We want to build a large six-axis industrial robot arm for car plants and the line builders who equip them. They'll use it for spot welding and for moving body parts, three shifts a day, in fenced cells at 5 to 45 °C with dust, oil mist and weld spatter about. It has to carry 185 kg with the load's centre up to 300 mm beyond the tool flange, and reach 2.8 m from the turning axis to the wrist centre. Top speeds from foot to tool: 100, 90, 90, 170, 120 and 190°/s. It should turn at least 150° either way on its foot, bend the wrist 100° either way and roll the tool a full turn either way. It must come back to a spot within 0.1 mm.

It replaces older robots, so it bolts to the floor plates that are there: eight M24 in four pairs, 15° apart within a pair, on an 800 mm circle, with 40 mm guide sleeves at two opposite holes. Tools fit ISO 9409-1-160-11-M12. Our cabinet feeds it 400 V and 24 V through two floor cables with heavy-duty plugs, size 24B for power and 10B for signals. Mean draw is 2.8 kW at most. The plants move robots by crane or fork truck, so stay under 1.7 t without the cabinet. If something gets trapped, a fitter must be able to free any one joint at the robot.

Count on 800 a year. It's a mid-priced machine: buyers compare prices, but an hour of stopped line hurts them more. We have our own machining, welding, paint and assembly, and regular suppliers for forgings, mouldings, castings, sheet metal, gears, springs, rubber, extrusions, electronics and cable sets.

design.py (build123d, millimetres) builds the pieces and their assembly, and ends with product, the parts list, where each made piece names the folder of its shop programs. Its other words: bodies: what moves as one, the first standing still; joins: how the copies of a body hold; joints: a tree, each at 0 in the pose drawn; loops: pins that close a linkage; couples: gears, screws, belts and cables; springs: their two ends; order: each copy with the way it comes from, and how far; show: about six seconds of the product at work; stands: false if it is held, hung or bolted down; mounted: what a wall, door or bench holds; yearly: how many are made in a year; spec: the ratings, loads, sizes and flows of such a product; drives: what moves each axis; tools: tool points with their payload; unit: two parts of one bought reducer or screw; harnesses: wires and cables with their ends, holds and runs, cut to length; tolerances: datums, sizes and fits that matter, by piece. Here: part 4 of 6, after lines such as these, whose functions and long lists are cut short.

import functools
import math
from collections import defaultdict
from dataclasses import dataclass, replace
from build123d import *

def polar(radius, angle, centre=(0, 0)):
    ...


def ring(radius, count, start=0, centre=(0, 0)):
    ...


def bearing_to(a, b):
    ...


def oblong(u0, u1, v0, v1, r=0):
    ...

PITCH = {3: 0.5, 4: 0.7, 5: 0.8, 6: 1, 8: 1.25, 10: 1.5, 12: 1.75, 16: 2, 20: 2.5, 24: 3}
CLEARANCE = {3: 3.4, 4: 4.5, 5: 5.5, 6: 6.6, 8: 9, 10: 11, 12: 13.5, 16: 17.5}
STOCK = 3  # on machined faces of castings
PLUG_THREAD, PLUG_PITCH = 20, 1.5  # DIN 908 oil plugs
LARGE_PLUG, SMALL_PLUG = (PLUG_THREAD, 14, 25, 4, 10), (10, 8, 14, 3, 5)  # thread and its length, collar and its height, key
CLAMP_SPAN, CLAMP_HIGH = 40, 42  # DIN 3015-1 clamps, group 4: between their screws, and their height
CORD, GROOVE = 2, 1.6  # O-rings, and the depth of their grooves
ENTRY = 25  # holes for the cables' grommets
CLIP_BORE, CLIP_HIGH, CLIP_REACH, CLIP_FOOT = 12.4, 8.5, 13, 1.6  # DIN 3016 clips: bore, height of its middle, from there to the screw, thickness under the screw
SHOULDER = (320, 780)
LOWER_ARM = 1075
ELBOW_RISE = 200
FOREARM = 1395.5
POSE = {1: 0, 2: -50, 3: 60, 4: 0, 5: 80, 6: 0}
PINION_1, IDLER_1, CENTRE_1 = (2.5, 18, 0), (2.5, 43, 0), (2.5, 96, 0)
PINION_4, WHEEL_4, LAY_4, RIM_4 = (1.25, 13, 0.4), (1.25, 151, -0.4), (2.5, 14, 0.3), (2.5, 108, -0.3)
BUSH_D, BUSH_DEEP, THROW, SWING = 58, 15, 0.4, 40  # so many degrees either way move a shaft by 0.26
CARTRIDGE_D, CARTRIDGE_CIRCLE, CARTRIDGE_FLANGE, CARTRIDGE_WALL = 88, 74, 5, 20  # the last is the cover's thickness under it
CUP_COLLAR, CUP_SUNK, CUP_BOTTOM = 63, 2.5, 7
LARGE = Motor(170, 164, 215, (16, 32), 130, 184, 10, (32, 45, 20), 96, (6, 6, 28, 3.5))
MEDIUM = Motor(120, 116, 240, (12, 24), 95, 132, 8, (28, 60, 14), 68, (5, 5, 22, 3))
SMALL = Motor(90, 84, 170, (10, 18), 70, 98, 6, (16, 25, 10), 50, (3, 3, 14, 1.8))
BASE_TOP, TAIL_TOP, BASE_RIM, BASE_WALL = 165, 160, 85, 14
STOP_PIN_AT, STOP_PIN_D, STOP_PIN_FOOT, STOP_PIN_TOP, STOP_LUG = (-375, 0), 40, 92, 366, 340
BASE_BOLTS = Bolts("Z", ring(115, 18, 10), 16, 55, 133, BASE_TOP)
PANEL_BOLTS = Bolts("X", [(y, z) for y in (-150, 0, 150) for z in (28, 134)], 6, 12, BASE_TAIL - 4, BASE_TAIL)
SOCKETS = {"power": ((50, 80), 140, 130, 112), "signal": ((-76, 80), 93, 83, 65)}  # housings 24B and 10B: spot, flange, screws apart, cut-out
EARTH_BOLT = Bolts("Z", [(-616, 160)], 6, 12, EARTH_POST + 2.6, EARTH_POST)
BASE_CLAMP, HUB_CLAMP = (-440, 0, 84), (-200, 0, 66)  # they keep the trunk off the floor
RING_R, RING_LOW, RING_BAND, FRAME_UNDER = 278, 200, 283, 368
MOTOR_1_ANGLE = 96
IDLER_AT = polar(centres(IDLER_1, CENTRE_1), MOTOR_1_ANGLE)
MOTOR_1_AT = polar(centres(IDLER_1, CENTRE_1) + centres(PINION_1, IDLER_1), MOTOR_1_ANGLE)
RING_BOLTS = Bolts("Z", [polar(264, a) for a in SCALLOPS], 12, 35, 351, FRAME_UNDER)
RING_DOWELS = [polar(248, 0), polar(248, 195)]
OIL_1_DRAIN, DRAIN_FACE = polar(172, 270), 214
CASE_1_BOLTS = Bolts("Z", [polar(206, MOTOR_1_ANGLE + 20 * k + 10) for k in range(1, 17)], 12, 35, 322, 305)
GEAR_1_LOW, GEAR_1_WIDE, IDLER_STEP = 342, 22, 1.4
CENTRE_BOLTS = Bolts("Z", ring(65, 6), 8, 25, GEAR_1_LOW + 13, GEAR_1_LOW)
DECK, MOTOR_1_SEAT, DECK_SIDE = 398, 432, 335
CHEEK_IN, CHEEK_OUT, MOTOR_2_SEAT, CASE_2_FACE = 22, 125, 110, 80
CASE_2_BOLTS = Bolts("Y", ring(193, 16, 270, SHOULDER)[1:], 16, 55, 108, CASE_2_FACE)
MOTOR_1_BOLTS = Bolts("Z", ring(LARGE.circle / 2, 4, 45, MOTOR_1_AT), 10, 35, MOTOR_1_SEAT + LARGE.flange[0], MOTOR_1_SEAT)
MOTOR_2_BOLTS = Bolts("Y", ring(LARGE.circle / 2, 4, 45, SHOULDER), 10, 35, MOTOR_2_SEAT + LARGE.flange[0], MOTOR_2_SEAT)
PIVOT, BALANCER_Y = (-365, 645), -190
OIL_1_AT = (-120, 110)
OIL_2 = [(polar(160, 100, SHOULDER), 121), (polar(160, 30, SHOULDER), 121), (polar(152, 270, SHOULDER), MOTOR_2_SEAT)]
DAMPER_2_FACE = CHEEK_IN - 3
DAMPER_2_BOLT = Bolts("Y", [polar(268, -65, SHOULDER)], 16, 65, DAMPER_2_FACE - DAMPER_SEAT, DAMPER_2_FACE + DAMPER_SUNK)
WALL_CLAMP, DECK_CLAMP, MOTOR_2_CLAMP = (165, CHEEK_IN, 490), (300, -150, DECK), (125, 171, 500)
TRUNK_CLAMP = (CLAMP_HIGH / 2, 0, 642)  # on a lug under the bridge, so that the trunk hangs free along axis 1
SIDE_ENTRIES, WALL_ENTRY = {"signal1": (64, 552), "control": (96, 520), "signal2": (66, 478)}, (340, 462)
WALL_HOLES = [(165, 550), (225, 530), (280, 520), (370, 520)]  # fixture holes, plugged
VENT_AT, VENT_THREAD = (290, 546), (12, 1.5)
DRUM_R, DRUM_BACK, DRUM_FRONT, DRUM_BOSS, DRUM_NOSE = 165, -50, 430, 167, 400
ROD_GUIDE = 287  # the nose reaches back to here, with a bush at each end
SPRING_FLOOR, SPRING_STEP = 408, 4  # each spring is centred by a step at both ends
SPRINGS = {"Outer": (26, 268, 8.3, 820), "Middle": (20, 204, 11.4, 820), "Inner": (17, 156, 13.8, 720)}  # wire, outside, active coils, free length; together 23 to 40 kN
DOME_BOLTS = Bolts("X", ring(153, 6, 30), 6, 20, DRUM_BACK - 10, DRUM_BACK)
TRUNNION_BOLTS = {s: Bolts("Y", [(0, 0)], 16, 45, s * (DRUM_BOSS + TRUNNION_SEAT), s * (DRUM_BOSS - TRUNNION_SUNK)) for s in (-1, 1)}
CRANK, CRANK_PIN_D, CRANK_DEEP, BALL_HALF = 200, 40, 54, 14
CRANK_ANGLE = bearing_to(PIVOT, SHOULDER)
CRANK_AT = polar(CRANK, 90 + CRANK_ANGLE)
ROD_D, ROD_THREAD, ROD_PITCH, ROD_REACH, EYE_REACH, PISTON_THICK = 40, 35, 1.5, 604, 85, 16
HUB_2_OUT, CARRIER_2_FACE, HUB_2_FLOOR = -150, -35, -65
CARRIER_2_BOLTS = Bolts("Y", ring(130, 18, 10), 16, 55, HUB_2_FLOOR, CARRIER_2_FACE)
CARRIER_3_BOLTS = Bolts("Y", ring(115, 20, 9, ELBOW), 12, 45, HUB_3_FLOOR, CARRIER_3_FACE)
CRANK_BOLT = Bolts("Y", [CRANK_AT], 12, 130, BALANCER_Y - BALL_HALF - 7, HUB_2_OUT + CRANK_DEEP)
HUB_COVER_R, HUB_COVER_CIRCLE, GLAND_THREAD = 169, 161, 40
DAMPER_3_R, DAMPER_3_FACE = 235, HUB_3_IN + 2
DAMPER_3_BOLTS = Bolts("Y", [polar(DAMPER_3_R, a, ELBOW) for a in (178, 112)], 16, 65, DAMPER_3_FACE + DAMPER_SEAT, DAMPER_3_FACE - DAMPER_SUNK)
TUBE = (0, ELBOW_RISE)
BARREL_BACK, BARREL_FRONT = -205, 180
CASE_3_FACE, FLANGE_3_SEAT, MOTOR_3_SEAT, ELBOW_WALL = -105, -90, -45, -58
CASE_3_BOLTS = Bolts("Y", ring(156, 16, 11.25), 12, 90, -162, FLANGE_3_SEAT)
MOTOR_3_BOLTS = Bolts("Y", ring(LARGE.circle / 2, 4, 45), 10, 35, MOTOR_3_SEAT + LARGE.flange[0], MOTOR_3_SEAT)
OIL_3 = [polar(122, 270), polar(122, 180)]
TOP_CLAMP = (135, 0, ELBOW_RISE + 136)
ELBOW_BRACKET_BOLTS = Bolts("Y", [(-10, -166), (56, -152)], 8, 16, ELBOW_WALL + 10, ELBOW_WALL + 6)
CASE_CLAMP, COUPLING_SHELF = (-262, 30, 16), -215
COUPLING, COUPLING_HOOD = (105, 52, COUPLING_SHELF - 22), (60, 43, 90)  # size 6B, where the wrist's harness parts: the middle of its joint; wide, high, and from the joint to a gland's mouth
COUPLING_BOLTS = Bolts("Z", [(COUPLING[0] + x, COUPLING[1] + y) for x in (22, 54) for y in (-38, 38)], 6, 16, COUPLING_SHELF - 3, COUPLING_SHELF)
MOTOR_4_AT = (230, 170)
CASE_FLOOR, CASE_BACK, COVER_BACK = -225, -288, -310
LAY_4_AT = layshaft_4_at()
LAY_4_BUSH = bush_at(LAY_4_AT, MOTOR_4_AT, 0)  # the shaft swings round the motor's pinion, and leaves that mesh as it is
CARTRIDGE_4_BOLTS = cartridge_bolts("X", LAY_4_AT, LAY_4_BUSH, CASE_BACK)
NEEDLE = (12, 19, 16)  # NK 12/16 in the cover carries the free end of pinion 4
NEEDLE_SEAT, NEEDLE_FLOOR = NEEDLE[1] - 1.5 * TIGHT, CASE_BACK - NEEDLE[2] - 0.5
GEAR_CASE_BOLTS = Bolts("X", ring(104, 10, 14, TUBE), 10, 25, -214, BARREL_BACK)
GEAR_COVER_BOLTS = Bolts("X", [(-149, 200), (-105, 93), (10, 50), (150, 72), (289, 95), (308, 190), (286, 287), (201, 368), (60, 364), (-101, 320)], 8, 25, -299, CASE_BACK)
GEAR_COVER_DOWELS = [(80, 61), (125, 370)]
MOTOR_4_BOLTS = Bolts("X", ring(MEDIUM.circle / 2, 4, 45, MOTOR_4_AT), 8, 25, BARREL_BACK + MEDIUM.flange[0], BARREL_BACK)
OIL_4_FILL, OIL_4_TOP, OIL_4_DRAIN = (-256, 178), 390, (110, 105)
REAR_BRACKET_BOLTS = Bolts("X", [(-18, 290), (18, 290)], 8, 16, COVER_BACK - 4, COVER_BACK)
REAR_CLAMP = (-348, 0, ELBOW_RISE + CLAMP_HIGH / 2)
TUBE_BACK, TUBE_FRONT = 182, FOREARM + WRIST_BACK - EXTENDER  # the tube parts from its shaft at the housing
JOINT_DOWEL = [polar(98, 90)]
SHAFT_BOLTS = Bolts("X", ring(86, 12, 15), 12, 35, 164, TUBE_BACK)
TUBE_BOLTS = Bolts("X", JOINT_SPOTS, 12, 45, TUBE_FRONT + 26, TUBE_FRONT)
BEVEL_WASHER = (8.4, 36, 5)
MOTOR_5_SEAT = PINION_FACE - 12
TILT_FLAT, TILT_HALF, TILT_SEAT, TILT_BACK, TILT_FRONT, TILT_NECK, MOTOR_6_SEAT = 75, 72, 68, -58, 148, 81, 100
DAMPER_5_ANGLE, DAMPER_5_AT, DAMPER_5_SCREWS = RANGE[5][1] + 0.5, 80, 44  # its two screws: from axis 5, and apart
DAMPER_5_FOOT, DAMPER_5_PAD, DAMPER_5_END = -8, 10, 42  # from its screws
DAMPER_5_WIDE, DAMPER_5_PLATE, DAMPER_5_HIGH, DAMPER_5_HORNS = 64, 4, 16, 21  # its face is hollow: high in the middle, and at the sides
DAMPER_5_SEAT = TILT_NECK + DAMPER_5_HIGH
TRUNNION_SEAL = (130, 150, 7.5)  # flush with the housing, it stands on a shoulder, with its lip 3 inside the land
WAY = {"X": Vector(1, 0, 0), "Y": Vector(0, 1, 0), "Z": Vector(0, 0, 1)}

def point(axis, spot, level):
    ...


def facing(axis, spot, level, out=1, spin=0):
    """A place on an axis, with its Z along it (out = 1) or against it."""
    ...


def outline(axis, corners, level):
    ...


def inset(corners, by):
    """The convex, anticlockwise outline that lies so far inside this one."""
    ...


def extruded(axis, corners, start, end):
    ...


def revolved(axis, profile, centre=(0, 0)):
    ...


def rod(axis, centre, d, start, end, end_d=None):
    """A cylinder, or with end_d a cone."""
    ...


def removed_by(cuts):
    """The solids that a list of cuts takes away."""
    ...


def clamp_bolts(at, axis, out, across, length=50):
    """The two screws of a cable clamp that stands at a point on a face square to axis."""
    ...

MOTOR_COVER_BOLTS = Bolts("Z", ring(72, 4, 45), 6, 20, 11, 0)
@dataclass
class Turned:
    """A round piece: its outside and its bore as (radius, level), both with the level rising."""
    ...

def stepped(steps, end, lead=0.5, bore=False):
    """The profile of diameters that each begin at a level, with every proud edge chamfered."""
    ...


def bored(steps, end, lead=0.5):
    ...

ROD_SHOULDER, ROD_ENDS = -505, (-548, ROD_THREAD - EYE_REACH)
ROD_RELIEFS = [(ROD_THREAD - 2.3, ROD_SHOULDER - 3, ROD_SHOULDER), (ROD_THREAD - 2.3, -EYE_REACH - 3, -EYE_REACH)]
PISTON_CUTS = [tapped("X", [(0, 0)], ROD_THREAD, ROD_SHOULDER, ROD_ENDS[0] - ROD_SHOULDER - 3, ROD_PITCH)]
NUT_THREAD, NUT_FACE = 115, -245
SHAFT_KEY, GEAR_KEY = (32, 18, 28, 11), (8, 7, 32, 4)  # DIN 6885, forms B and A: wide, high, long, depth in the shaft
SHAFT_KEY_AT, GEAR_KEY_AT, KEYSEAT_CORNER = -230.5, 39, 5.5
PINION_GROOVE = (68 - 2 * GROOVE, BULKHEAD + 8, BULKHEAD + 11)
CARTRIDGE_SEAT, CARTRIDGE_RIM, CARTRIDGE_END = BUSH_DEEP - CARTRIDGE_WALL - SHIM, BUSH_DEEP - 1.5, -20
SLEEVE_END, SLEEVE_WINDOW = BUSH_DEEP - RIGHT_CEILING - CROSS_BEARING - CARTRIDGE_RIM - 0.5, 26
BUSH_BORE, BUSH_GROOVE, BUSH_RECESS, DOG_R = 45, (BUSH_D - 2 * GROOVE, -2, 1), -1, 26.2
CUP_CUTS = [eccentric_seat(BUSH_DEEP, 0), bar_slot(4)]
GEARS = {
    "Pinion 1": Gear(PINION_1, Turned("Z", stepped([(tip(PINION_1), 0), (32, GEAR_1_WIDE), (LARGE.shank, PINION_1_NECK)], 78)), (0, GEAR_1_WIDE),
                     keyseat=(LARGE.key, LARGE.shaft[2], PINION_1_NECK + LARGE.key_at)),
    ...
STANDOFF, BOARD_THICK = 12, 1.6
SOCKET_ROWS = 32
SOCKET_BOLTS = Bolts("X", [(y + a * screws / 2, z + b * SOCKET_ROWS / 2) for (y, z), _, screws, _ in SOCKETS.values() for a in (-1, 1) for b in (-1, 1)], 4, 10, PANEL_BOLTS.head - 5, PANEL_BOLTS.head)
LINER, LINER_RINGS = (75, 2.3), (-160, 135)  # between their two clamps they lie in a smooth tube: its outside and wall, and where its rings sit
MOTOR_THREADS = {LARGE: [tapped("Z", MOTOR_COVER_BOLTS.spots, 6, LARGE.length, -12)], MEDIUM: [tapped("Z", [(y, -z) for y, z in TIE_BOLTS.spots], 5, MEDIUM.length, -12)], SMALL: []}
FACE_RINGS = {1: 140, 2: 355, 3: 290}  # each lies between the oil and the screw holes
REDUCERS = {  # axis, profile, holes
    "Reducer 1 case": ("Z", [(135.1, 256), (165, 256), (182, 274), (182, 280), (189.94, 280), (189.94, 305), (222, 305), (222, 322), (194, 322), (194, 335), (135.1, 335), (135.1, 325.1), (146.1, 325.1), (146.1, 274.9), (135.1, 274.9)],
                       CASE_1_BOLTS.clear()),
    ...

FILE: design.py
def make_wrist_damper():
    half = DAMPER_5_WIDE / 2
    with BuildPart() as damper:
        add(extruded("Z", oblong(DAMPER_5_FOOT, DAMPER_5_END, -half, half, 3), 0, DAMPER_5_PLATE))
        add(extruded("Z", oblong(DAMPER_5_PAD, DAMPER_5_END, -half, half, 3), DAMPER_5_PLATE, DAMPER_5_HORNS))
        add(rod("X", (0, DAMPER_5_SEAT), 2 * TILT_NECK, 0, 2 * DAMPER_5_END), mode=Mode.SUBTRACT)
        add([rod("Z", spot, CLEARANCE[5], 0, DAMPER_5_PLATE) for spot in ring(DAMPER_5_SCREWS / 2, 2, 90)], mode=Mode.SUBTRACT)
    return damper.part


def make_lifting_eye(hanging):
    """A swivel ring with an M20 stud; its link stands up, or hangs aside."""
    with BuildPart() as link:
        path = outline("Y", oblong(-27, 27, 0, 82, 26), 0)
        with BuildSketch(Plane(path @ 0, z_dir=path % 0)):
            Circle(7)
        sweep(path=path)
    with BuildPart() as eye:
        add(revolved("Z", [(0, -24), (10, -24), (10, 0), (20, 0), (20, 12, 2), (13, 14), (13, 32, 5), (0, 32)]))
        add(Pos(0, 0, 21) * Rot(88 * hanging, 0, 0) * link.part)
    return eye.part


def make_rod_end():
    """Its slit shank is drawn tight on the thread by two screws in the lug, which are left out"""
    with BuildPart() as rod_end:
        add([rod("Y", (0, 0), 94, -17.5, 17.5), rod("X", (0, 0), 49, -EYE_REACH, -45), rod("X", (0, 0), 49, -45, -34, 34)])
        add(extruded("Y", oblong(1 - EYE_REACH, -48, 0, 38, 4), -14, 14))
        add(revolved("Y", [(0, -18), (29, -18), (29, -11), (24.2, -11), (26.6, -5), (26.6, 5), (24.2, 11), (29, 11), (29, 18), (0, 18)]), mode=Mode.SUBTRACT)
        add(rod("X", (0, 0), ROD_THREAD, -EYE_REACH, ROD_ENDS[1] + 1), mode=Mode.SUBTRACT)
    return rod_end.part


def make_rod_end_ball():
    return revolved("Y", [(CRANK_PIN_D / 2, -BALL_HALF), (22.9, -BALL_HALF), (26.5, -5), (26.5, 5), (22.9, BALL_HALF), (CRANK_PIN_D / 2, BALL_HALF)])


def make_rod_bush():
    return Turned("Z", stepped([(50, -35), (60, 0)], 5), bored([(ROD_D, -35)], 5)).solid()


def make_sealing_cap(d, high):
    r = d / 2
    return revolved("Z", [(0, 0.8 * high), (r - 0.3 * high, 0.8 * high), (r - 0.3 * high, 0), (r - 0.4, 0), (r + 0.17, 1), (r + 0.17, high), (0, high)])


def make_grommet(bore, d):
    """Split, and drawn as it is before its hole squeezes it; its collar lies on z = 0."""
    return Turned("Z", stepped([(d, -18), (ENTRY + 8, 0)], 2), bored([(bore, -18)], 2, 1)).solid()


def make_vent_plug():
    with BuildPart() as plug:
        add(Turned("Z", stepped([(VENT_THREAD[0], -7), (24, 0)], 3)).solid())
        with BuildSketch(Plane.XY.offset(3)):
            RegularPolygon(9.5, 6, major_radius=False)
        extrude(amount=6)
    return plug.part


def make_hole_plug():
    return Turned("Z", stepped([(10, -8)], 0)).solid()


def make_clamp_nut():
    with BuildPart() as nut:
        with BuildSketch():
            RegularPolygon(5, 6, major_radius=False)
        extrude(amount=5.2)
        add(rod("Z", (0, 0), 9.6, 5, 7))
        Hole(3)
    return nut.part


def make_cable_clamp(bore):
    """DIN 3015 block clamp: it stands on z = 0, with the bundle along X."""
    with BuildPart() as clamp:
        add(extruded("Z", oblong(-15, 15, -29.5, 29.5, 5), 0, CLAMP_HIGH))
        add(revolved("X", [(0, -15), *bored([(bore, -15)], 15, 1), (0, 15)], (0, CLAMP_HIGH / 2)), mode=Mode.SUBTRACT)
        with GridLocations(0, CLAMP_SPAN, 1, 2):
            Hole(CLEARANCE[6] / 2)
    return clamp.part


def make_cable_clip():
    """DIN 3016: it stands on z = 0, with the cables along X."""
    with BuildPart() as clip:
        add([rod("X", (0, CLIP_HIGH), 2 * CLIP_HIGH - 0.2, -6, 6), extruded("Z", [(-6, -CLIP_REACH - 5, 5), (6, -CLIP_REACH - 5, 5), (6, 0), (-6, 0)], 0, CLIP_FOOT)])
        add([revolved("X", [(0, -6), *bored([(CLIP_BORE, -6)], 6, 1), (0, 6)], (0, CLIP_HIGH)), rod("Z", (0, -CLIP_REACH), CLEARANCE[5], 0, CLIP_FOOT)], mode=Mode.SUBTRACT)
    return clip.part


def make_cable_gland(bore):
    with BuildPart() as gland:
        add([revolved("Z", [(0, -10), (GLAND_THREAD / 2, -10), (GLAND_THREAD / 2, 1), (21, 1), (21, 34, 7), (0, 34)])])
        with BuildSketch(Plane.XY, Plane.XY.offset(16)):
            RegularPolygon(23, 6, major_radius=False)
        extrude(amount=6)
        add(revolved("Z", [(0, -10), (18, -10), (17, 14), (bore / 2, 20), (bore / 2, 34), (0, 34)]), mode=Mode.SUBTRACT)
    return gland.part


def make_gland_nut():
    with BuildPart() as nut:
        with BuildSketch():
            RegularPolygon(23, 6, major_radius=False)
            Circle(GLAND_THREAD / 2, mode=Mode.SUBTRACT)
        extrude(amount=6)
    return nut.part


def make_socket(kind):
    """A bulkhead connector: its flange lies on z = 0, outside the plate."""
    _, flange, screws, window = SOCKETS[kind]
    with BuildPart() as socket:
        add([extruded("Z", oblong(-flange / 2, flange / 2, -21.5, 21.5, 4), 0, 5), extruded("Z", oblong(0.5 - window / 2, window / 2 - 0.5, -17, 17, 4), -7, 29)])
        add(extruded("Z", oblong(3 - window / 2, window / 2 - 3, -14, 14, 2), 12, 30), mode=Mode.SUBTRACT)
        with GridLocations(screws, SOCKET_ROWS, 2, 2):
            Hole(CLEARANCE[4] / 2)
    return socket.part


def make_coupling_half(out):
    """A hood with its gland: the socket (out = 1) has feet and the locking lever, the plug has the insert that enters it."""
    (x, y, z), (wide, high, long) = COUPLING, COUPLING_HOOD
    rim = oblong(y - wide / 2, y + wide / 2, z - high / 2, z + high / 2, 8)
    with BuildPart() as hood:
        add([extruded("X", rim, x, x + out * 66), rod("X", (y, z), 32, x + out * 60, x + out * long, 27)])
        add(extruded("X", inset(rim, 5 - out * 0.1), x, x + 14 + out), mode=Mode.SUBTRACT if out > 0 else Mode.ADD)
        if out > 0:
            add(extruded("Z", oblong(x + 14, x + 62, y - 45, y + 45, 6), COUPLING_SHELF, COUPLING_BOLTS.head))
            add(extruded("Y", [(x + 12, z - 20), (x + 12, z - 28, 4), (x - 22, z - 28, 2), (x - 22, z - high / 2), (x + 2, z - high / 2), (x + 2, z - 20)], y - 20, y + 20))
            add(removed_by(COUPLING_BOLTS.clear()), mode=Mode.SUBTRACT)
    return hood.part


def make_battery():
    with BuildPart() as battery:
        add([extruded("Z", oblong(-50, 50, -12, 12, 4), 0, 3), extruded("Z", oblong(-33, 33, -18, 18, 4), 0, 36)])
        with GridLocations(84, 0, 2, 1):
            Hole(CLEARANCE[6] / 2)
    return battery.part


def make_button():
    """Its stem ends short of the membrane, which a finger presses onto it through the guard."""
    with BuildPart() as button:
        add([extruded("Z", oblong(-6, 6, -6, 6, 1), 0, 7), revolved("Z", [(0, 6), (4, 6), (4, 24.5, 1), (0, 24.5)])])
    return button.part


BALANCER_SPAN = math.dist(PIVOT, polar(CRANK, 180 + CRANK_ANGLE - POSE[2], SHOULDER))
BALANCER_LEAN = bearing_to(PIVOT, polar(CRANK, 180 + CRANK_ANGLE - POSE[2], SHOULDER))
SPRING_FITTED = SPRING_FLOOR - BALANCER_SPAN + ROD_REACH


def coil_spring(which):
    wire, outside, *_ = SPRINGS[which]
    with BuildPart() as spring:
        Cylinder(outside / 2, SPRING_FITTED, align=(Align.CENTER, Align.CENTER, Align.MIN))
        Hole(outside / 2 - wire)
    return spring.part


def make_outer_spring():
    return coil_spring("Outer")


def make_middle_spring():
    return coil_spring("Middle")


def make_inner_spring():
    return coil_spring("Inner")


# ---------------------------------------------------------------- the links, as they stand
GROUND = Location(Rot(0, 0, 180))
FRAME = GROUND * Rot(0, 0, POSE[1])
ARM = FRAME * Pos(SHOULDER[0], 0, SHOULDER[1]) * Rot(0, POSE[2] - 90, 0)
HOUSING = ARM * Pos(LOWER_ARM, 0, 0) * Rot(0, POSE[3] + 90, 0)
ROLL = HOUSING * Pos(0, 0, ELBOW_RISE) * Rot(POSE[4], 0, 0)
WRIST = ROLL * Pos(FOREARM, 0, 0)
BEND = WRIST * Rot(0, POSE[5], 0)
TOOL = BEND * Rot(POSE[6], 0, 0)
BALANCER = FRAME * Pos(PIVOT[0], BALANCER_Y, PIVOT[1]) * Rot(0, -BALANCER_LEAN, 0)
ROD = BALANCER * Pos(BALANCER_SPAN, 0, 0)
UP, DOWN, LEFT, RIGHT, FRONT, BACK = (0, 0, 1), (0, 0, -1), (0, 1, 0), (0, -1, 0), (1, 0, 0), (-1, 0, 0)


def at(link, *spot):
    return [round(v, 4) for v in (link * Pos(Vector(*spot))).position]


def way(link, direction):
    return [round(v, 7) for v in ((link * Pos(Vector(direction))).position - link.position).normalized()]


def meshed(spin, size, toward, mate):
    """The turn of a gear that lies toward that angle from a gear turned by spin."""
    return toward + 180 + (180 + (toward - spin) * size[1]) / mate[1]


# ---------------------------------------------------------------- parts list
ORANGE, IRON, CAST_ALU, GEAR_STEEL = "#f47a16 paint", "ductile iron", "aluminium A356", "case-hardening steel 16MnCr5"
PIECES = {}


def made(material, finish, *names):
    PIECES.update({name: {"folder": name.lower().replace(" ", "_"), "material": material, "finish": finish} for name in names})


def bought(name, sold_as, material, finish, grams, threads=()):
    PIECES[name] = {"bought": sold_as, "material": material, "finish": finish, "grams": grams, **({"threads": list(threads)} if threads else {})}


def thread(male, d, pitch, axis, start, end, spot=(0, 0)):
    return {"male": male, "d": d, "pitch": pitch, "from": list(point(axis, spot, start)), "to": list(point(axis, spot, end))}


def threads_in(cuts):
    return [thread(False, c.d, c.pitch or PITCH[c.d], c.axis, c.mouth, c.mouth + math.copysign(c.thread, c.floor - c.mouth), spot) for c in cuts if c.thread for spot in c.spots]


made(IRON, ORANGE, "Base", "Ribbed ring", "Frame", "Balancer drum", "Lower arm", "Arm housing", "Motor flange", "Forearm tube", "Arm extender", "Wrist housing", "Tilt housing")
made(IRON, "oiled steel", "Hollow shaft", "Spring plate")
made(CAST_ALU, ORANGE, "Balancer dome", "Gear case", "Gear cover", "Wrist cable cover", "Wrist gear cover", "Tilt cover", "Motor cover", "Board cover")
made(GEAR_STEEL, "ground steel", *GEARS)
made("steel C45", "blackened steel", "Crank spacer", "Pinion housing", "Cable trunnion", "Eccentric sleeve", "Setting bar")
made("steel C45", ORANGE, "Eccentric cartridge", "Eccentric cup", "Eccentric bush")
made("steel DC01", "oiled steel", "Cartridge shim", "Pinion shim")
made("HDPE", "black plastic", "Protection tube")
made("alloy steel 42CrMo4", ORANGE, "Stop pin", "Balancer trunnion")
made("alloy steel 42CrMo4", "blackened steel", "Idler pin", "Crank pin", "Tool flange")
made("alloy steel 42CrMo4", "chrome", "Piston rod")
made("structural steel S355", "blackened steel", "Cable tube")
made("steel DC01", ORANGE, "Base hatch", "Hub cover", "Clamp bracket")
made("steel DC01", "zinc steel", "Connector plate", "Bevel lid", "Tie bracket")
made("steel DC01", "#77858c paint", "Zero bracket")
made("steel DC01", "black paint", "Button guard", "Elbow bracket")
made("foam", "black rubber", "Board gasket")
made("silicone", "white plastic", "Button membrane")
made("rubber NBR", "black rubber", "Lid gasket", "Cable cover gasket", "Tilt gasket", "Tube ring")
made("spring steel", "blackened steel", *(f"{which} spring" for which in SPRINGS))  # 51CrV4, coiled hot, tempered, ground flat, peened and preset, the middle one left-handed
made("FR4", "green", "Measurement board", "Brake board")
PIECES["Piston rod"]["threads"] = [thread(True, ROD_THREAD, ROD_PITCH, "X", ROD_ENDS[0], ROD_RELIEFS[0][1]), thread(True, ROD_THREAD, ROD_PITCH, "X", -EYE_REACH, ROD_ENDS[1])]
PIECES["Spring plate"]["threads"] = threads_in(PISTON_CUTS)

MOTORS = {"Large": (LARGE, "AC servo motor 400 V 18 A, 28 N m, 5.9 kW at 2000 rpm, top speed 4000 rpm, with resolver, thermistor and 24 V brake 60 N m", (6400, 8500, 5600, 4300, 200)),
          "Medium": (MEDIUM, "AC servo motor 400 V 7 A, 14 N m, 2.9 kW at 2000 rpm, top speed 3000 rpm, with resolver, thermistor and 24 V brake 30 N m", (3400, 4100, 3500, 1800, 200)),
          "Small": (SMALL, "AC servo motor 400 V 4.5 A, 4.5 N m, 1.4 kW at 3000 rpm, top speed 6000 rpm, with resolver, thermistor and 24 V brake 9 N m", (1450, 750, 850, 750, 200))}
MOTOR_PARTS = {"case": (CAST_ALU, ORANGE), "stator": ("copper", "copper"), "rotor": ("steel C45", "steel"), "brake": ("steel C45", "blackened steel"), "resolver": ("steel C45", "zinc steel")}
for kind, (motor, sold_as, grams) in MOTORS.items():
    for (part, (material, finish)), share in zip(MOTOR_PARTS.items(), grams):
        bought(f"{kind} motor {part}", sold_as, material, finish, share, threads_in(MOTOR_THREADS[motor]) if part == "case" else ())
    bought(f"{kind} motor O-ring", f"O-ring {motor.pilot - 4} x {CORD} FKM", "rubber FKM", "black rubber", 2)
    bought(f"{kind} motor key", "parallel key DIN 6885 A {} x {} x {}".format(*motor.key), "steel C45", "steel", round(math.prod(motor.key[:3]) / 133))
REDUCER_NAMES = {1: "hollow cycloidal reducer 35:1, rated 4900 N m, with main bearings for 34000 N m", 2: "cycloidal reducer 260:1, rated 7000 N m, with main bearings for 15000 N m",
                 3: "cycloidal reducer 260:1, rated 5800 N m, with main bearings for 11000 N m", 6: "cycloidal reducer 161:1, rated 600 N m, with main bearings for 2000 N m"}
for name, grams in zip(REDUCERS, (36000, 58000, 3800, 40000, 59000, 16800, 35000, 4200, 4100)):
    bought(name, REDUCER_NAMES[int(name.split()[1])], "alloy steel 42CrMo4", ORANGE if name in ("Reducer 1 carrier", "Reducer 6 case") else "steel", grams, threads_in(REDUCERS[name][2]))
for number, grams in ((2, 540), (3, 540), (6, 70)):
    bought(f"Reducer {number} input", REDUCER_NAMES[number], GEAR_STEEL, "ground steel", grams)
BEARINGS = {"Idler bearing": ("double-row angular contact bearing 3205", 25, 52, 20.6, False, 180), "Pinion bearing": ("deep groove ball bearing 6005", 25, 47, 12, False, 80),
            "Layshaft bearing": ("taper roller bearing 32005", 25, 47, 15, True, 110), "Tilt bearing": ("taper roller bearing 32920", 100, 140, 25, True, 1150),
            "Rear bearing": ("taper roller bearing 32924", 120, 165, 29, True, 1800), "Front bearing": ("taper roller bearing 32928", 140, 190, 32, True, 2550)}
for name, (sold_as, bore, d, wide, _, grams) in BEARINGS.items():
    for part, share in (("outer", 0.35), ("inner", 0.65)):
        bought(f"{name} {part} ring", f"{sold_as}, {bore} x {d} x {wide}", "bearing steel 100Cr6", "ground steel", round(grams * share))
SEALS = {"Turntable seal": (270, 300, 15), "Cable tube seal": (100, 120, 12), "Front seal": (200, 230, 15), "Rear seal": (110, 130, 12), "Tilt seal": (100, 120, 8),
         "Barrel seal": (140, 160, 12), "Trunnion seal": TRUNNION_SEAL}
for name, (bore, d, wide) in SEALS.items():
    bought(name, f"rotary shaft seal {bore} x {d} x {wide}, type A, FKM", "rubber FKM", "black rubber", round((d * d - bore * bore) * wide / 580))
CLAMP_BORES = {"Trunk clamp": 18, "Arm clamp": 26, "Power clamp": 21, "Branch clamp": 14, "Lead clamp": 10}
for name, bore in CLAMP_BORES.items():
    bought(name, f"cable block clamp DIN 3015-1 group 4, with cover plate and an insert of bore {bore}", "PP", "#3c4242 plastic", 70)
SIGNAL_CABLE = 6.8
GROMMETS = {"Signal grommet": (SIGNAL_CABLE, 28), "Control grommet": (9.2, 27.8), "Bundle grommet": (16.8, 26.6), "Wrist grommet": (CLIP_BORE, 27.2)}
for name, (bore, _) in GROMMETS.items():
    bought(name, f"split sealing grommet for a hole of {ENTRY}, bore {bore}", "rubber NBR", "black rubber", 10)
for number, bore in FACE_RINGS.items():
    bought(f"Reducer {number} O-ring", f"O-ring {bore} x {CORD} FKM", "rubber FKM", "black rubber", round(bore / 52))
bought("Pinion O-ring", f"O-ring 64 x {CORD} FKM", "rubber FKM", "black rubber", 1)
bought("Eccentric O-ring", f"O-ring 54 x {CORD} FKM", "rubber FKM", "black rubber", 1)
bought("Bevel pinion", "lapped bevel pinion, module 2.5, 12 teeth", GEAR_STEEL, "ground steel", 370)
bought("Bevel wheel", "lapped bevel wheel, module 2.5, 60 teeth", GEAR_STEEL, "ground steel", 2050)
bought("Bevel washer", "shaft end washer {} x {} x {}, hardened".format(*BEVEL_WASHER), "steel C45", "blackened steel", 38)
bought("Needle bearing", "needle roller bearing NK 12/16, {} x {} x {}".format(*NEEDLE), "bearing steel 100Cr6", "ground steel", 16)
bought("Diamond pin 8x24", "diamond locating pin 8 x 24 with a round shank, hardened", "bearing steel 100Cr6", "ground steel", 8)
bought("Diamond pin 12x32", "diamond locating pin 12 x 32 with a round shank, hardened", "bearing steel 100Cr6", "ground steel", 24)
bought("Earth washer", "contact washer 6.4 x 12 x 1.6", "spring steel", "zinc steel", 1)
bought("Gasket stop", "distance ring 6.2 x 9 x 2.5", "stainless steel 304", "steel", 0.7)
bought("Idler shim", "support ring DIN 988, 25 x 35 x 2", "spring steel", "steel", 7)
bought("Layshaft shim", "shim ring DIN 988, 37 x 47 x 1", "spring steel", "steel", 5)
bought("Tilt shim", "shim ring DIN 988, 100 x 120 x 1", "spring steel", "steel", 27)
bought("Lock nut", "lock nut KM 23, M115 x 2, with thread lock", "steel C45", "blackened steel", 1000, [thread(False, NUT_THREAD, 2, "Z", 0, 19)])
bought("Shaft key", "parallel key DIN 6885 B 32 x 18 x 28", "steel C45", "steel", 127)
bought("Gear key", "parallel key DIN 6885 A 8 x 7 x 32", "steel C45", "steel", 13)
bought("Sealing cap", "sealing cap 100 x 10, rubber on a steel shell", "rubber NBR", "black rubber", 75)
bought("Small sealing cap", "sealing cap 37 x 5, rubber on a steel shell", "rubber NBR", ORANGE, 8)
bought("Vent plug", "pressure compensation plug M12x1.5 with membrane and seal", "PA6", "black plastic", 5, [thread(True, *VENT_THREAD, "Z", 0, -7)])
bought("Hole plug", "rubber bung for a hole of 9", "rubber NBR", "black rubber", 1)
bought("Oil plug", "magnetic screw plug M20x1.5 with captive seal, hexagon socket 10", "mild steel S235", "zinc steel", 42, [thread(True, PLUG_THREAD, PLUG_PITCH, "Z", 0, -14)])
PIECES["Painted oil plug"] = {**PIECES["Oil plug"], "finish": ORANGE}
bought("Small oil plug", "magnetic screw plug M10x1 with captive seal, hexagon socket 5", "mild steel S235", "zinc steel", 8, [thread(True, SMALL_PLUG[0], 1, "Z", 0, -SMALL_PLUG[1])])
bought("Damper", "polyurethane stop buffer 50 x 41 on a steel core with a spigot of 36", "steel C45", ORANGE, 370)
bought("Wrist damper", "polyurethane saddle buffer 64 x 32, 95 Shore A, on a steel foot", "steel C45", ORANGE, 135)
bought("Frame lifting eye", "swivel lifting ring M20, 2 t", "alloy steel 42CrMo4", "#d6ee3c paint", 650, [thread(True, 20, 2.5, "Z", 0, -24)])
bought("Base lifting eye", "swivel lifting ring M20, 2 t, zinc plated", "alloy steel 42CrMo4", "zinc steel", 650, [thread(True, 20, 2.5, "Z", 0, -24)])
ROD_END = "clamping rod end GIHR-K 40 UK-2RS, M35x1.5, with a sealed spherical plain bearing on PTFE fabric, 277 kN"  # the springs never unload it, so grease would not reach its loaded side
bought("Rod end", ROD_END, "steel C45", "blackened steel", 1850, [thread(False, ROD_THREAD, ROD_PITCH, "X", -EYE_REACH, ROD_ENDS[1] + 1)])
bought("Rod end ball", ROD_END, "bearing steel 100Cr6", "ground steel", 170)
bought("Rod bush", "flanged plain bush 40 x 50 x 40, flange 60 x 5, bronze with graphite", "phosphor bronze", "bronze", 280)
bought("Guide bush", "plain bush 40 x 50 x 40, bronze with graphite", "phosphor bronze", "bronze", 245)
bought("Trunnion bush", "plain bush 50 x 60 x 35, bronze with graphite", "phosphor bronze", "bronze", 265)
bought("Cable clip", "cable clip DIN 3016, 12 x 12, rubber-lined, for M5", "steel DC01", "zinc steel", 6)

bought("Cable gland", "split cable gland M40x1.5 with an insert for eight cables", "PA6", "black plastic", 50, [thread(True, GLAND_THREAD, 1.5, "Z", 0, -10)])
bought("Gland nut", "split lock nut M40x1.5", "PA6", "black plastic", 8, [thread(False, GLAND_THREAD, 1.5, "Z", 0, 6)])
for half, grams in (("socket", 290), ("plug", 220)):
    bought(f"Wrist {half}", "heavy-duty connector pair with locking lever, size 6B, IP67, 8 contacts 500 V 16 A and a screened module of 25 contacts 4 A", "aluminium A380", "#3c4242 paint", grams)
bought("Power socket", "heavy-duty bulkhead connector, size 24B, sealed back shell, six modules of 4 contacts 690 V 40 A, and earth", "aluminium A380", "grey paint", 420)
bought("Signal socket", "heavy-duty bulkhead connector, size 10B, sealed back shell, 10 contacts, 16 A", "aluminium A380", "grey paint", 190)
bought("Battery", "lithium primary battery 3.6 V 17 Ah in a flanged case, with fuse and lead", "ABS", "black plastic", 130)
bought("Brake button", "tactile switch for boards, 12 x 12, 24 V 50 mA", "PA6", "white plastic", 3)
PIECES.update({"Standoff": {"bought": "hexagon standoff M3 x 12, male and female", "material": "brass C360", "finish": "brass", "grams": 3, "threads": [thread(True, 3, 0.5, "Z", 0, -6), thread(False, 3, 0.5, "Z", STANDOFF, STANDOFF - 7)]},
               "Board screw": {"bought": "ISO7045 M3x6"}, "Clamp nut": {"bought": "ISO7040 M6"}, "Dowel 3x12": {"bought": "ISO2338 3x12"}, "Dowel 8x24": {"bought": "ISO2338 8x24"}, "Dowel 12x32": {"bought": "ISO2338 12x32"}})

# ---------------------------------------------------------------- assembly: each copy with its place, body, step and joins
PAINTED_SCREWS, LOCKED_SCREWS = ("M16x65", "M16x55", "M16x45", "M12x45", "M12x35", "M10x35", "M6x20"), ("M5x12", "M8x16", "M8x20", "M10x65", "M12x130", "M16x45")
PLACES, BODIES, JOINS, SCREWS = defaultdict(list), defaultdict(list), [], {}


def copy(name, body, place):
    PLACES[name].append(place)
    BODIES[body].append(f"{name}-{len(PLACES[name])}")
    return BODIES[body][-1]


class Bench:
    """A sub-assembly and its steps; directions are those of its link."""

    def __init__(self, name, link):
        self.name, self.link, self.steps = name, link, []

    def step(self, copies, side=None, travel=60):
        self.steps.append({"put": list(copies), **({"from": way(self.link, side), "travel": travel} if side else {})})

    def put(self, name, body, place, side=None, travel=60, on=None, by="press"):
        new = copy(name, body, place)
        self.step([new], side, travel)
        if on:
            JOINS.append([new, on, by])
        return new

    def fit(self, other, side, travel):
        self.steps.append({"group": other.name, "steps": other.steps})
        self.step([f"@{other.name}"], side, travel)

    def screw(self, bolts, body, link=None, sideways=False, sunk=0):
        """sideways: each screw first comes into its pocket from outside the screw circle; sunk: the depth of the counterbores."""
        size, link = f"M{bolts.size}x{bolts.length}", link or self.link
        name = f"Screw {size}" + " with thread lock" * (size in LOCKED_SCREWS)
        SCREWS[name], PIECES[name] = (bolts.size, bolts.length), {"bought": f"ISO4762 {size}" + " 12.9" * (bolts.size >= 10), "finish": ORANGE if size in PAINTED_SCREWS else "blackened steel"}
        copies = [copy(name, body, link * facing(bolts.axis, spot, bolts.head, bolts.out)) for spot in bolts.spots]
        out = way(link, WAY[bolts.axis] * bolts.out)
        if sideways:
            self.steps += [{"put": [new], "path": [[v * (bolts.length + 16) for v in out], [v * 120 for v in way(link, point(bolts.axis, spot, 0))]]} for new, spot in zip(copies, bolts.spots)]
        else:
            self.steps.append({"put": copies, "from": out, "travel": bolts.length + sunk + 2})

    def bearing(self, name, place, outer, inner, side, travel=60):
        """outer, inner: each ring's body, and the copy that it is pressed to."""
        rings = [copy(f"{name} {part} ring", body, place) for part, (body, _) in (("outer", outer), ("inner", inner))]
        self.step(rings, side, travel)
        JOINS.extend([new, on, "press"] for new, (_, on) in zip(rings, (outer, inner)) if on)

    def race(self, name, part, body, place, side, travel, on):
        """A taper bearing comes apart: its outer ring is pressed into its bore and its inner ring onto its shaft before the two meet."""
        self.put(f"{name} {part} ring", body, place, side, travel, on)

    def thrown(self, axis, shaft, centre, back, out):
        """The place of an eccentric whose bearing has its back at that level."""
        return self.link * Plane(point(axis, centre, back), point(axis, shaft, 0) - point(axis, centre, 0), WAY[axis] * out).location

    def eccentric(self, kind, body, place, travel=100):
        """Fits an eccentric with its bearing's outer ring, and its O-ring or dowel."""
        name = f"Eccentric {kind}"
        unit = Bench(f"{name.lower()} {len(PLACES[name]) + 1}", place)
        new = unit.put(name, body, place)
        if kind == "bush":  # the tube gear's rim will overhang this bearing, so it goes in whole
            unit.bearing("Layshaft bearing", place * Pos(THROW, 0, 0), (body, new), ("layshaft 4", "Layshaft 4-1"), UP, 20)
        else:
            unit.race("Layshaft bearing", "outer", body, place * Pos(THROW, 0, 0), DOWN if kind == "sleeve" else UP, 20, new)
        if kind == "sleeve":
            unit.put("Dowel 3x12", body, place * Pos(0, -DOG_R, SLEEVE_END - 6.5), UP, 20, on=new)
        else:
            unit.put("Eccentric O-ring", body, place * Pos(0, 0, sum(BUSH_GROOVE[1:]) / 2), UP if kind == "cartridge" else DOWN, 20)
        self.fit(unit, tuple(way(self.link.inverse() * place, DOWN if kind == "cartridge" else UP)), travel)

    def cartridge(self, body, shaft, centre, bolts):
        """Closes a shaft's bore in the cover. Its shim sets the preload; it is turned until the mesh has its play, and its screws lock it."""
        place = self.thrown(bolts.axis, shaft, centre, bolts.joint + CARTRIDGE_WALL - BUSH_DEEP, 1)
        self.put("Cartridge shim", body, place * Pos(0, 0, CARTRIDGE_SEAT), tuple(-WAY[bolts.axis]), 30)
        self.eccentric("cartridge", body, place, 50)
        self.screw(bolts, body)

    def dowels(self, size, body, axis, spots, level, out, on):
        """A round dowel and a diamond pin, relieved along the line between them."""
        along = point(axis, spots[1], 0) - point(axis, spots[0], 0)
        for kind, spot in zip(("Dowel", "Diamond pin"), spots):
            self.put(f"{kind} {size}", body, self.link * Plane(point(axis, spot, level), along, WAY[axis] * out).location, tuple(WAY[axis] * out), on=on)

    def pin(self, size, body, link, axis, spot, level, out, on):
        """The diamond pin that clocks a piece on its pilot."""
        new = copy(f"Diamond pin {size}", body, link * Plane(point(axis, spot, level), point(axis, spot, 0), WAY[axis] * out).location)
        self.steps.append({"put": [new], "from": way(link, WAY[axis] * out), "travel": 100})
        JOINS.append([new, on, "press"])

    def clamp(self, name, body, spot, axis, out, across, sheet=0):
        """Screws a cable clamp down, with nuts if it stands on a sheet so thick, and gives its hold for the harness."""
        place = self.link * Plane(spot, WAY[across].cross(WAY[axis] * out), WAY[axis] * out).location
        new = self.put(name, body, place, tuple(WAY[axis] * out), 30)
        bolts = clamp_bolts(spot, axis, out, across, 55 if sheet else 50)
        self.screw(bolts, body)
        if sheet:
            self.step([copy("Clamp nut", body, self.link * facing(axis, end, bolts.joint - out * sheet, -out)) for end in bolts.spots], tuple(WAY[axis] * -out), 12)
        return {"by": new, "at": at(place, 0, 0, CLAMP_HIGH / 2), "along": way(place, FRONT)}

    def clip(self, body, link, spot, heading, bolt):
        """Screws a cable clip to a face that looks left, and gives its hold."""
        place = link * facing("Y", spot, bolt.joint, 1, -heading)
        new = self.put("Cable clip", body, place, LEFT, 20)
        self.screw(bolt, body, link)
        return {"by": new, "at": at(place, 0, 0, CLIP_HIGH), "along": way(place, FRONT)}

    def grommet(self, name, axis, spot, face, out=-1, body="frame", on="Frame-1"):
        """Seals a cable's way through a wall, and gives its hold."""
        place = self.link * facing(axis, spot, face, out)
        return {"by": self.put(name, body, place, tuple(WAY[axis] * out), 22, on=on), "at": at(place, 0, 0, -8), "along": way(place, UP)}


MOTOR_PLACES = {1: FRAME * facing("Z", MOTOR_1_AT, MOTOR_1_SEAT, 1, -90), 2: FRAME * facing("Y", SHOULDER, MOTOR_2_SEAT, 1, 90), 3: HOUSING * facing("Y", (0, 0), MOTOR_3_SEAT),
                4: HOUSING * facing("X", MOTOR_4_AT, BARREL_BACK), 5: WRIST * facing("X", (0, 0), MOTOR_5_SEAT, -1), 6: BEND * facing("X", (0, 0), MOTOR_6_SEAT, -1)}
MOTOR_COPIES, HOLDS, WRIST_HOLDS = {}, {}, {}


def motor_bench(number, kind, body, pinion=None, pinion_place=None):
    """A motor with its O-ring, its keyed pinion and, on the large ones, its cover."""
    place = MOTOR_PLACES[number]
    keyed = Plane(place.position, way(pinion_place or place, FRONT), way(place, UP)).location
    bench, shank, rotor = Bench(f"motor {number}", place), Bench(f"pinion {number}", keyed), f"rotor {number}"
    parts = MOTOR_COPIES[number] = {part: copy(f"{kind} motor {part}", *((rotor, keyed) if part == "rotor" else (body, place))) for part in MOTOR_PARTS}
    bench.step(parts.values())
    bench.put(f"{kind} motor O-ring", body, place * Pos(0, 0, -4), DOWN)
    if kind == "Large":
        bench.put("Motor cover", body, place * Pos(0, 0, LARGE.length), UP)
        bench.screw(MOTOR_COVER_BOLTS, body, place * Pos(0, 0, LARGE.length))
    if number == 5:
        bench.put("Pinion housing", body, WRIST, DOWN)
        bench.put("Pinion O-ring", body, WRIST * facing("X", (0, 0), sum(PINION_GROOVE[1:]) / 2), DOWN, 90)
        bench.bearing("Pinion bearing", WRIST * facing("X", (0, 0), -320), (body, None), (rotor, "Bevel pinion-1"), DOWN)
    JOINS.append([shank.put(pinion or f"Reducer {number} input", rotor, pinion_place or place), parts["rotor"], "press"])
    shank.put(f"{kind} motor key", rotor, keyed, FRONT, 20)
    bench.fit(shank, DOWN, 100)
    return bench


def build_base(line):
    line.put("Base", "base", GROUND)
    line.put("Stop pin", "base", GROUND * Pos(*STOP_PIN_AT, STOP_PIN_FOOT), UP, 90, on="Base-1")
    line.put("Cable tube", "base", GROUND * Pos(0, 0, BASE_TOP), UP, on="Base-1")
    for name, spot in (("tail", BASE_CLAMP), ("hub", HUB_CLAMP)):
        HOLDS[name] = line.clamp("Trunk clamp", "base", spot, "Z", -1, "Y")
    line.put("Connector plate", "base", GROUND * facing("X", (0, 0), PANEL_BOLTS.head), BACK)
    line.screw(PANEL_BOLTS, "base")
    for kind, (spot, *_) in SOCKETS.items():
        line.put(f"{kind.title()} socket", "base", GROUND * facing("X", spot, PANEL_BOLTS.head, -1), BACK)
    line.screw(SOCKET_BOLTS, "base")
    line.put("Earth washer", "base", GROUND * Pos(*EARTH_BOLT.spots[0], EARTH_BOLT.head - 1.6), UP)
    line.screw(EARTH_BOLT, "base")
    box = Bench("gearbox 1", FRAME)
    box.put("Ribbed ring", "frame", FRAME)
    box.put("Turntable seal", "frame", FRAME * Pos(0, 0, 205), UP, 180, on="Ribbed ring-1")
    box.step([copy("Reducer 1 case", "frame", FRAME), copy("Reducer 1 carrier", "base", GROUND), copy("Reducer 1 input", "centre gear", FRAME)], UP, 220)
    box.screw(CASE_1_BOLTS, "frame")
    box.put("Centre gear", "centre gear", FRAME * Pos(0, 0, GEAR_1_LOW), UP)
    box.screw(CENTRE_BOLTS, "centre gear")
    box.dowels("12x32", "frame", "Z", RING_DOWELS, FRAME_UNDER - 17, 1, "Ribbed ring-1")
    box.put("Reducer 1 O-ring", "base", GROUND * Pos(0, 0, BASE_TOP + GROOVE - CORD / 2), DOWN)
    box.put("Oil plug", "frame", FRAME * facing("Z", OIL_1_DRAIN, DRAIN_FACE, -1), DOWN, 40)
    line.fit(box, UP, 260)
    line.screw(BASE_BOLTS, "base")


def build_frame(line):
    idler_spin = meshed(0, CENTRE_1, MOTOR_1_ANGLE, IDLER_1)
    frame, idler = Bench("frame", FRAME), Bench("idler", FRAME)
    frame.put("Frame", "frame", FRAME)
    frame.put("Cable tube seal", "frame", FRAME * facing("Z", (0, 0), DECK - 0.5, -1), UP, 30, on="Frame-1")
    idler.put("Idler gear", "idler", FRAME * facing("Z", IDLER_AT, GEAR_1_LOW, 1, idler_spin))
    idler.bearing("Idler bearing", FRAME * Pos(*IDLER_AT, GEAR_1_LOW + IDLER_STEP), ("idler", "Idler gear-1"), ("frame", None), DOWN)
    idler.put("Idler pin", "frame", FRAME * Pos(*IDLER_AT, GEAR_1_LOW + IDLER_STEP), DOWN, on="Frame-1")
    for level in (FRAME_UNDER - 4, FRAME_UNDER - 2):
        idler.put("Idler shim", "frame", FRAME * Pos(*IDLER_AT, level), UP)
    frame.fit(idler, DOWN, 60)
    HOLDS["axis1"] = frame.clamp("Trunk clamp", "frame", TRUNK_CLAMP, "X", -1, "Y")
    HOLDS["wall"] = frame.clamp("Power clamp", "frame", WALL_CLAMP, "Y", -1, "Z")
    HOLDS["deck"] = frame.clamp("Arm clamp", "frame", DECK_CLAMP, "Z", 1, "X")
    HOLDS["side"] = frame.clamp("Lead clamp", "frame", MOTOR_2_CLAMP, "X", -1, "Z")
    for name, spot in SIDE_ENTRIES.items():
        HOLDS[f"{name} entry"] = frame.grommet("Control grommet" if name == "control" else "Signal grommet", "X", spot, MOTOR_2_CLAMP[0])
    HOLDS["pedestal"] = frame.grommet("Bundle grommet", "Y", WALL_ENTRY, CHEEK_IN)
    for spot in WALL_HOLES:
        frame.put("Hole plug", "frame", FRAME * facing("Y", spot, CHEEK_IN, -1), RIGHT, 12, on="Frame-1")
    line.fit(frame, UP, 120)  # on a film of flange sealant
    line.screw(RING_BOLTS, "frame", FRAME, sideways=True)
    line.put("Oil plug", "frame", FRAME * Pos(*OIL_1_AT, DECK - STOCK), UP, 20)
    line.put("Damper", "frame", FRAME * facing("Y", DAMPER_2_BOLT.spots[0], DAMPER_2_FACE, -1), RIGHT)
    line.screw(DAMPER_2_BOLT, "frame", FRAME)
    shoulder, reducer = FRAME * Pos(SHOULDER[0], 0, SHOULDER[1]), Bench("reducer 2", FRAME)
    reducer.step([copy("Reducer 2 case", "frame", shoulder), copy("Reducer 2 carrier", "lower arm", ARM)])
    reducer.put("Reducer 2 O-ring", "frame", shoulder * facing("Y", (0, 0), CASE_2_FACE - GROOVE + CORD / 2), LEFT)
    line.fit(reducer, RIGHT, 130)
    line.screw(CASE_2_BOLTS, "frame", FRAME)
    for spot, face in OIL_2:
        line.put("Oil plug" if face == MOTOR_2_SEAT else "Painted oil plug", "frame", FRAME * facing("Y", spot, face), LEFT, 20)
    motor_1 = motor_bench(1, "Large", "frame", "Pinion 1", FRAME * facing("Z", MOTOR_1_AT, GEAR_1_LOW, 1, meshed(idler_spin, IDLER_1, MOTOR_1_ANGLE, PINION_1)))
    line.fit(motor_1, UP, 110)
    line.screw(MOTOR_1_BOLTS, "frame", FRAME)
    line.fit(motor_bench(2, "Large", "frame"), LEFT, 130)
    line.screw(MOTOR_2_BOLTS, "frame", FRAME)
    line.put("Lower arm", "lower arm", ARM, RIGHT, 80)
    line.screw(CARRIER_2_BOLTS, "lower arm", ARM)
    for spot in DAMPER_3_BOLTS.spots:
        line.put("Damper", "lower arm", ARM * facing("Y", spot, DAMPER_3_FACE), LEFT)
    line.screw(DAMPER_3_BOLTS, "lower arm", ARM)


def build_balancer(line):
    drum, piston = Bench("balancer", BALANCER), Bench("piston", BALANCER)
    drum.put("Balancer drum", "balancer", BALANCER)
    drum.put("Guide bush", "balancer", BALANCER * facing("X", (0, 0), ROD_GUIDE + 1), FRONT, 150, on="Balancer drum-1")
    drum.put("Rod bush", "balancer", BALANCER * facing("X", (0, 0), DRUM_NOSE), FRONT, on="Balancer drum-1")
    for k, which in enumerate(SPRINGS):
        drum.put(f"{which} spring", "balancer", BALANCER * facing("X", (0, 0), SPRING_FLOOR + k * SPRING_STEP, -1), BACK, 480)
    piston.put("Spring plate", "balancer rod", ROD)
    piston.put("Piston rod", "balancer rod", ROD, FRONT)  # with thread lock
    drum.fit(piston, BACK, 620)  # in a press; a distance sleeve under the rod end holds the springs until the crank pin is in
    drum.step([copy("Rod end", "balancer rod", ROD), copy("Rod end ball", "lower arm", ROD)], FRONT)
    drum.put("Crank spacer", "lower arm", ARM * facing("Y", CRANK_AT, HUB_2_OUT, -1), LEFT, 20)
    drum.put("Balancer dome", "balancer", BALANCER, BACK)
    drum.screw(DOME_BOLTS, "balancer")
    for out in (1, -1):
        line.put("Trunnion bush", "frame", FRAME * facing("Y", PIVOT, BALANCER_Y + out * (DRUM_BOSS + 0.5), out), (0, out, 0), on="Frame-1")
    line.fit(drum, BACK, 720)
    for out in (1, -1):
        line.put("Balancer trunnion", "balancer", BALANCER * facing("Y", (0, 0), out * DRUM_BOSS, out), (0, out, 0), 80)
        line.screw(TRUNNION_BOLTS[out], "balancer", BALANCER)
    line.put("Crank pin", "lower arm", ARM * facing("Y", CRANK_AT, BALANCER_Y - BALL_HALF, -1), RIGHT, 130)
    line.screw(CRANK_BOLT, "lower arm", ARM)


def layshaft_bench(number, body, place, wide, ends):
    """A layshaft with its wheel, and with a bearing's inner ring on each of these ends."""
    bench = Bench(body, place)
    bench.put(f"Layshaft {number}", body, place)
    bench.put(f"Gear wheel {number}", body, place * Pos(0, 0, 2 + wide), UP, on=f"Layshaft {number}-1")
    for end in ends:
        bench.race("Layshaft bearing", "inner", body, place * facing("Z", (0, 0), 25 + wide + BUSH_DEEP if end is UP else -BUSH_DEEP, -end[2]), end, 20, f"Layshaft {number}-1")
    return bench


def build_upper_arm(line):
    body = "arm housing"
    arm, shaft, reducer = Bench("upper arm", HOUSING), Bench("forearm", ROLL), Bench("reducer 3", HOUSING)
    arm.put("Arm housing", body, HOUSING)
    arm.put("Barrel seal", body, HOUSING * facing("X", TUBE, 116, -1), FRONT, 90, on="Arm housing-1")  # the oil ends here; the front bearing is packed with grease
    front, rear = ROLL * facing("X", (0, 0), 118), ROLL * facing("X", (0, 0), -187, -1)
    arm.race("Front bearing", "outer", body, front, FRONT, 80, "Arm housing-1")
    arm.race("Rear bearing", "outer", body, rear, BACK, 40, "Arm housing-1")
    arm.put("Front seal", body, HOUSING * facing("X", TUBE, 179, -1), FRONT, on="Arm housing-1")
    shaft.put("Forearm tube", "forearm", ROLL)
    shaft.put("Hollow shaft", "forearm", ROLL, BACK)
    shaft.screw(SHAFT_BOLTS, "forearm")
    shaft.race("Front bearing", "inner", "forearm", front, BACK, 470, "Hollow shaft-1")
    shaft.put("Dowel 8x24", "forearm", ROLL * facing("X", JOINT_DOWEL[0], TUBE_FRONT - 12), FRONT, on="Forearm tube-1")
    arm.fit(shaft, FRONT, 520)
    arm.race("Rear bearing", "inner", "forearm", rear, BACK, 130, "Hollow shaft-1")
    for turn, side in ((0, LEFT), (180, RIGHT)):
        arm.put("Shaft key", "forearm", ROLL * Rot(turn, 0, 0) * facing("X", (60 - SHAFT_KEY[3], 0), SHAFT_KEY_AT), side, 30)
    arm.put("Gear case", body, HOUSING, BACK, 120)  # on a film of flange sealant
    arm.screw(GEAR_CASE_BOLTS, body)
    bush = arm.thrown("X", LAY_4_AT, LAY_4_BUSH, CASE_FLOOR + BUSH_DEEP, -1)
    arm.eccentric("bush", body, bush)
    arm.put("Tube gear", "forearm", ROLL * facing("X", (0, 0), -216, -1), BACK, 100, on="Hollow shaft-1")
    arm.put("Lock nut", "forearm", ROLL * facing("X", (0, 0), NUT_FACE, -1), BACK, 70)
    lay_spin = meshed(-POSE[4], RIM_4, -bearing_to(TUBE, LAY_4_AT), LAY_4)
    arm.fit(layshaft_bench(4, "layshaft 4", HOUSING * facing("X", LAY_4_AT, CASE_FLOOR, -1, lay_spin), 38, [UP]), BACK, 100)  # against an anvil that reaches through the bush
    arm.put("Setting bar", body, bush * Pos(THROW, 0, CUP_CUTS[1].floor), BACK, 120, on="Eccentric bush-1", by="glue")
    arm.dowels("8x24", body, "X", GEAR_COVER_DOWELS, CASE_BACK + 12.5, -1, "Gear case-1")
    cover = Bench("gear cover", HOUSING)
    cover.put("Gear cover", body, HOUSING)
    cover.put("Rear seal", body, HOUSING * facing("X", TUBE, CASE_BACK - 14), FRONT, on="Gear cover-1")
    cover.put("Needle bearing", body, HOUSING * facing("X", MOTOR_4_AT, NEEDLE_FLOOR), FRONT, on="Gear cover-1")
    cover.put("Oil plug", body, HOUSING * facing("X", OIL_4_DRAIN, COVER_BACK + 2, -1), BACK, 20)
    arm.fit(cover, BACK, 40)  # metal to metal, on a film of flange sealant
    arm.screw(GEAR_COVER_BOLTS, body)
    arm.cartridge(body, LAY_4_AT, LAY_4_BUSH, CARTRIDGE_4_BOLTS)
    arm.put("Small sealing cap", body, bush * facing("Z", (0, 0), -CUP_BOTTOM, -1), FRONT, 20, on="Eccentric bush-1")
    liner = Bench("protection tube", ROLL)
    liner.put("Protection tube", "forearm", ROLL)
    for level, side in zip(LINER_RINGS, (BACK, FRONT)):
        JOINS.append([liner.put("Tube ring", "forearm", ROLL * facing("X", (0, 0), level), side, 470, on="Protection tube-1"), "Hollow shaft-1", "press"])
    arm.fit(liner, FRONT, 1000)
    arm.put("Oil plug", body, HOUSING * Pos(*OIL_4_FILL, OIL_4_TOP), UP, 20)
    arm.put("Motor flange", body, HOUSING, RIGHT, 150)
    reducer.step([copy("Reducer 3 case", body, HOUSING), copy("Reducer 3 carrier", "lower arm", ARM * Pos(LOWER_ARM, 0, 0))])
    reducer.put("Reducer 3 O-ring", body, HOUSING * facing("Y", (0, 0), CASE_3_FACE - GROOVE + CORD / 2), LEFT)
    arm.fit(reducer, RIGHT, 100)
    arm.screw(CASE_3_BOLTS, body)
    for spot in OIL_3:
        arm.put("Oil plug", body, HOUSING * facing("Y", spot, FLANGE_3_SEAT), LEFT, 50)
    arm.fit(motor_bench(3, "Large", body), LEFT, 300)
    arm.screw(MOTOR_3_BOLTS, body)
    pinion_spin = meshed(lay_spin, WHEEL_4, -bearing_to(LAY_4_AT, MOTOR_4_AT), PINION_4)
    motor_4 = motor_bench(4, "Medium", body, "Pinion 4", HOUSING * facing("X", MOTOR_4_AT, BARREL_BACK - MEDIUM.shaft[1], -1, pinion_spin))
    arm.fit(motor_4, FRONT, 100)
    arm.screw(MOTOR_4_BOLTS, body)
    arm.put("Elbow bracket", body, HOUSING * facing("Y", (0, 0), ELBOW_BRACKET_BOLTS.head, -1), LEFT, 20)
    arm.screw(ELBOW_BRACKET_BOLTS, body)
    arm.put("Clamp bracket", body, HOUSING * facing("X", (0, 0), REAR_BRACKET_BOLTS.head), BACK, 20)
    arm.screw(REAR_BRACKET_BOLTS, body)
    HOLDS["top"] = arm.clamp("Arm clamp", body, TOP_CLAMP, "Z", 1, "X")
    for name, spot, sheet in (("case", CASE_CLAMP, 0), ("rear", REAR_CLAMP, 4)):
        WRIST_HOLDS[name] = arm.clamp("Branch clamp", body, spot, "Z", -1, "Y", sheet)
    arm.put("Wrist socket", body, HOUSING, DOWN, 20)
    arm.screw(COUPLING_BOLTS, body)
    arm.step([copy("Clamp nut", body, HOUSING * Pos(*spot, COUPLING_SHELF + 4)) for spot in COUPLING_BOLTS.spots], UP, 12)
    line.fit(arm, LEFT, 260)
    line.screw(CARRIER_3_BOLTS, "lower arm", ARM)
    line.put("Arm extender", "forearm", ROLL * Pos(TUBE_FRONT, 0, 0), tuple(way(GROUND.inverse() * ROLL, FRONT)))
    line.screw(TUBE_BOLTS, "forearm", ROLL, sideways=True)
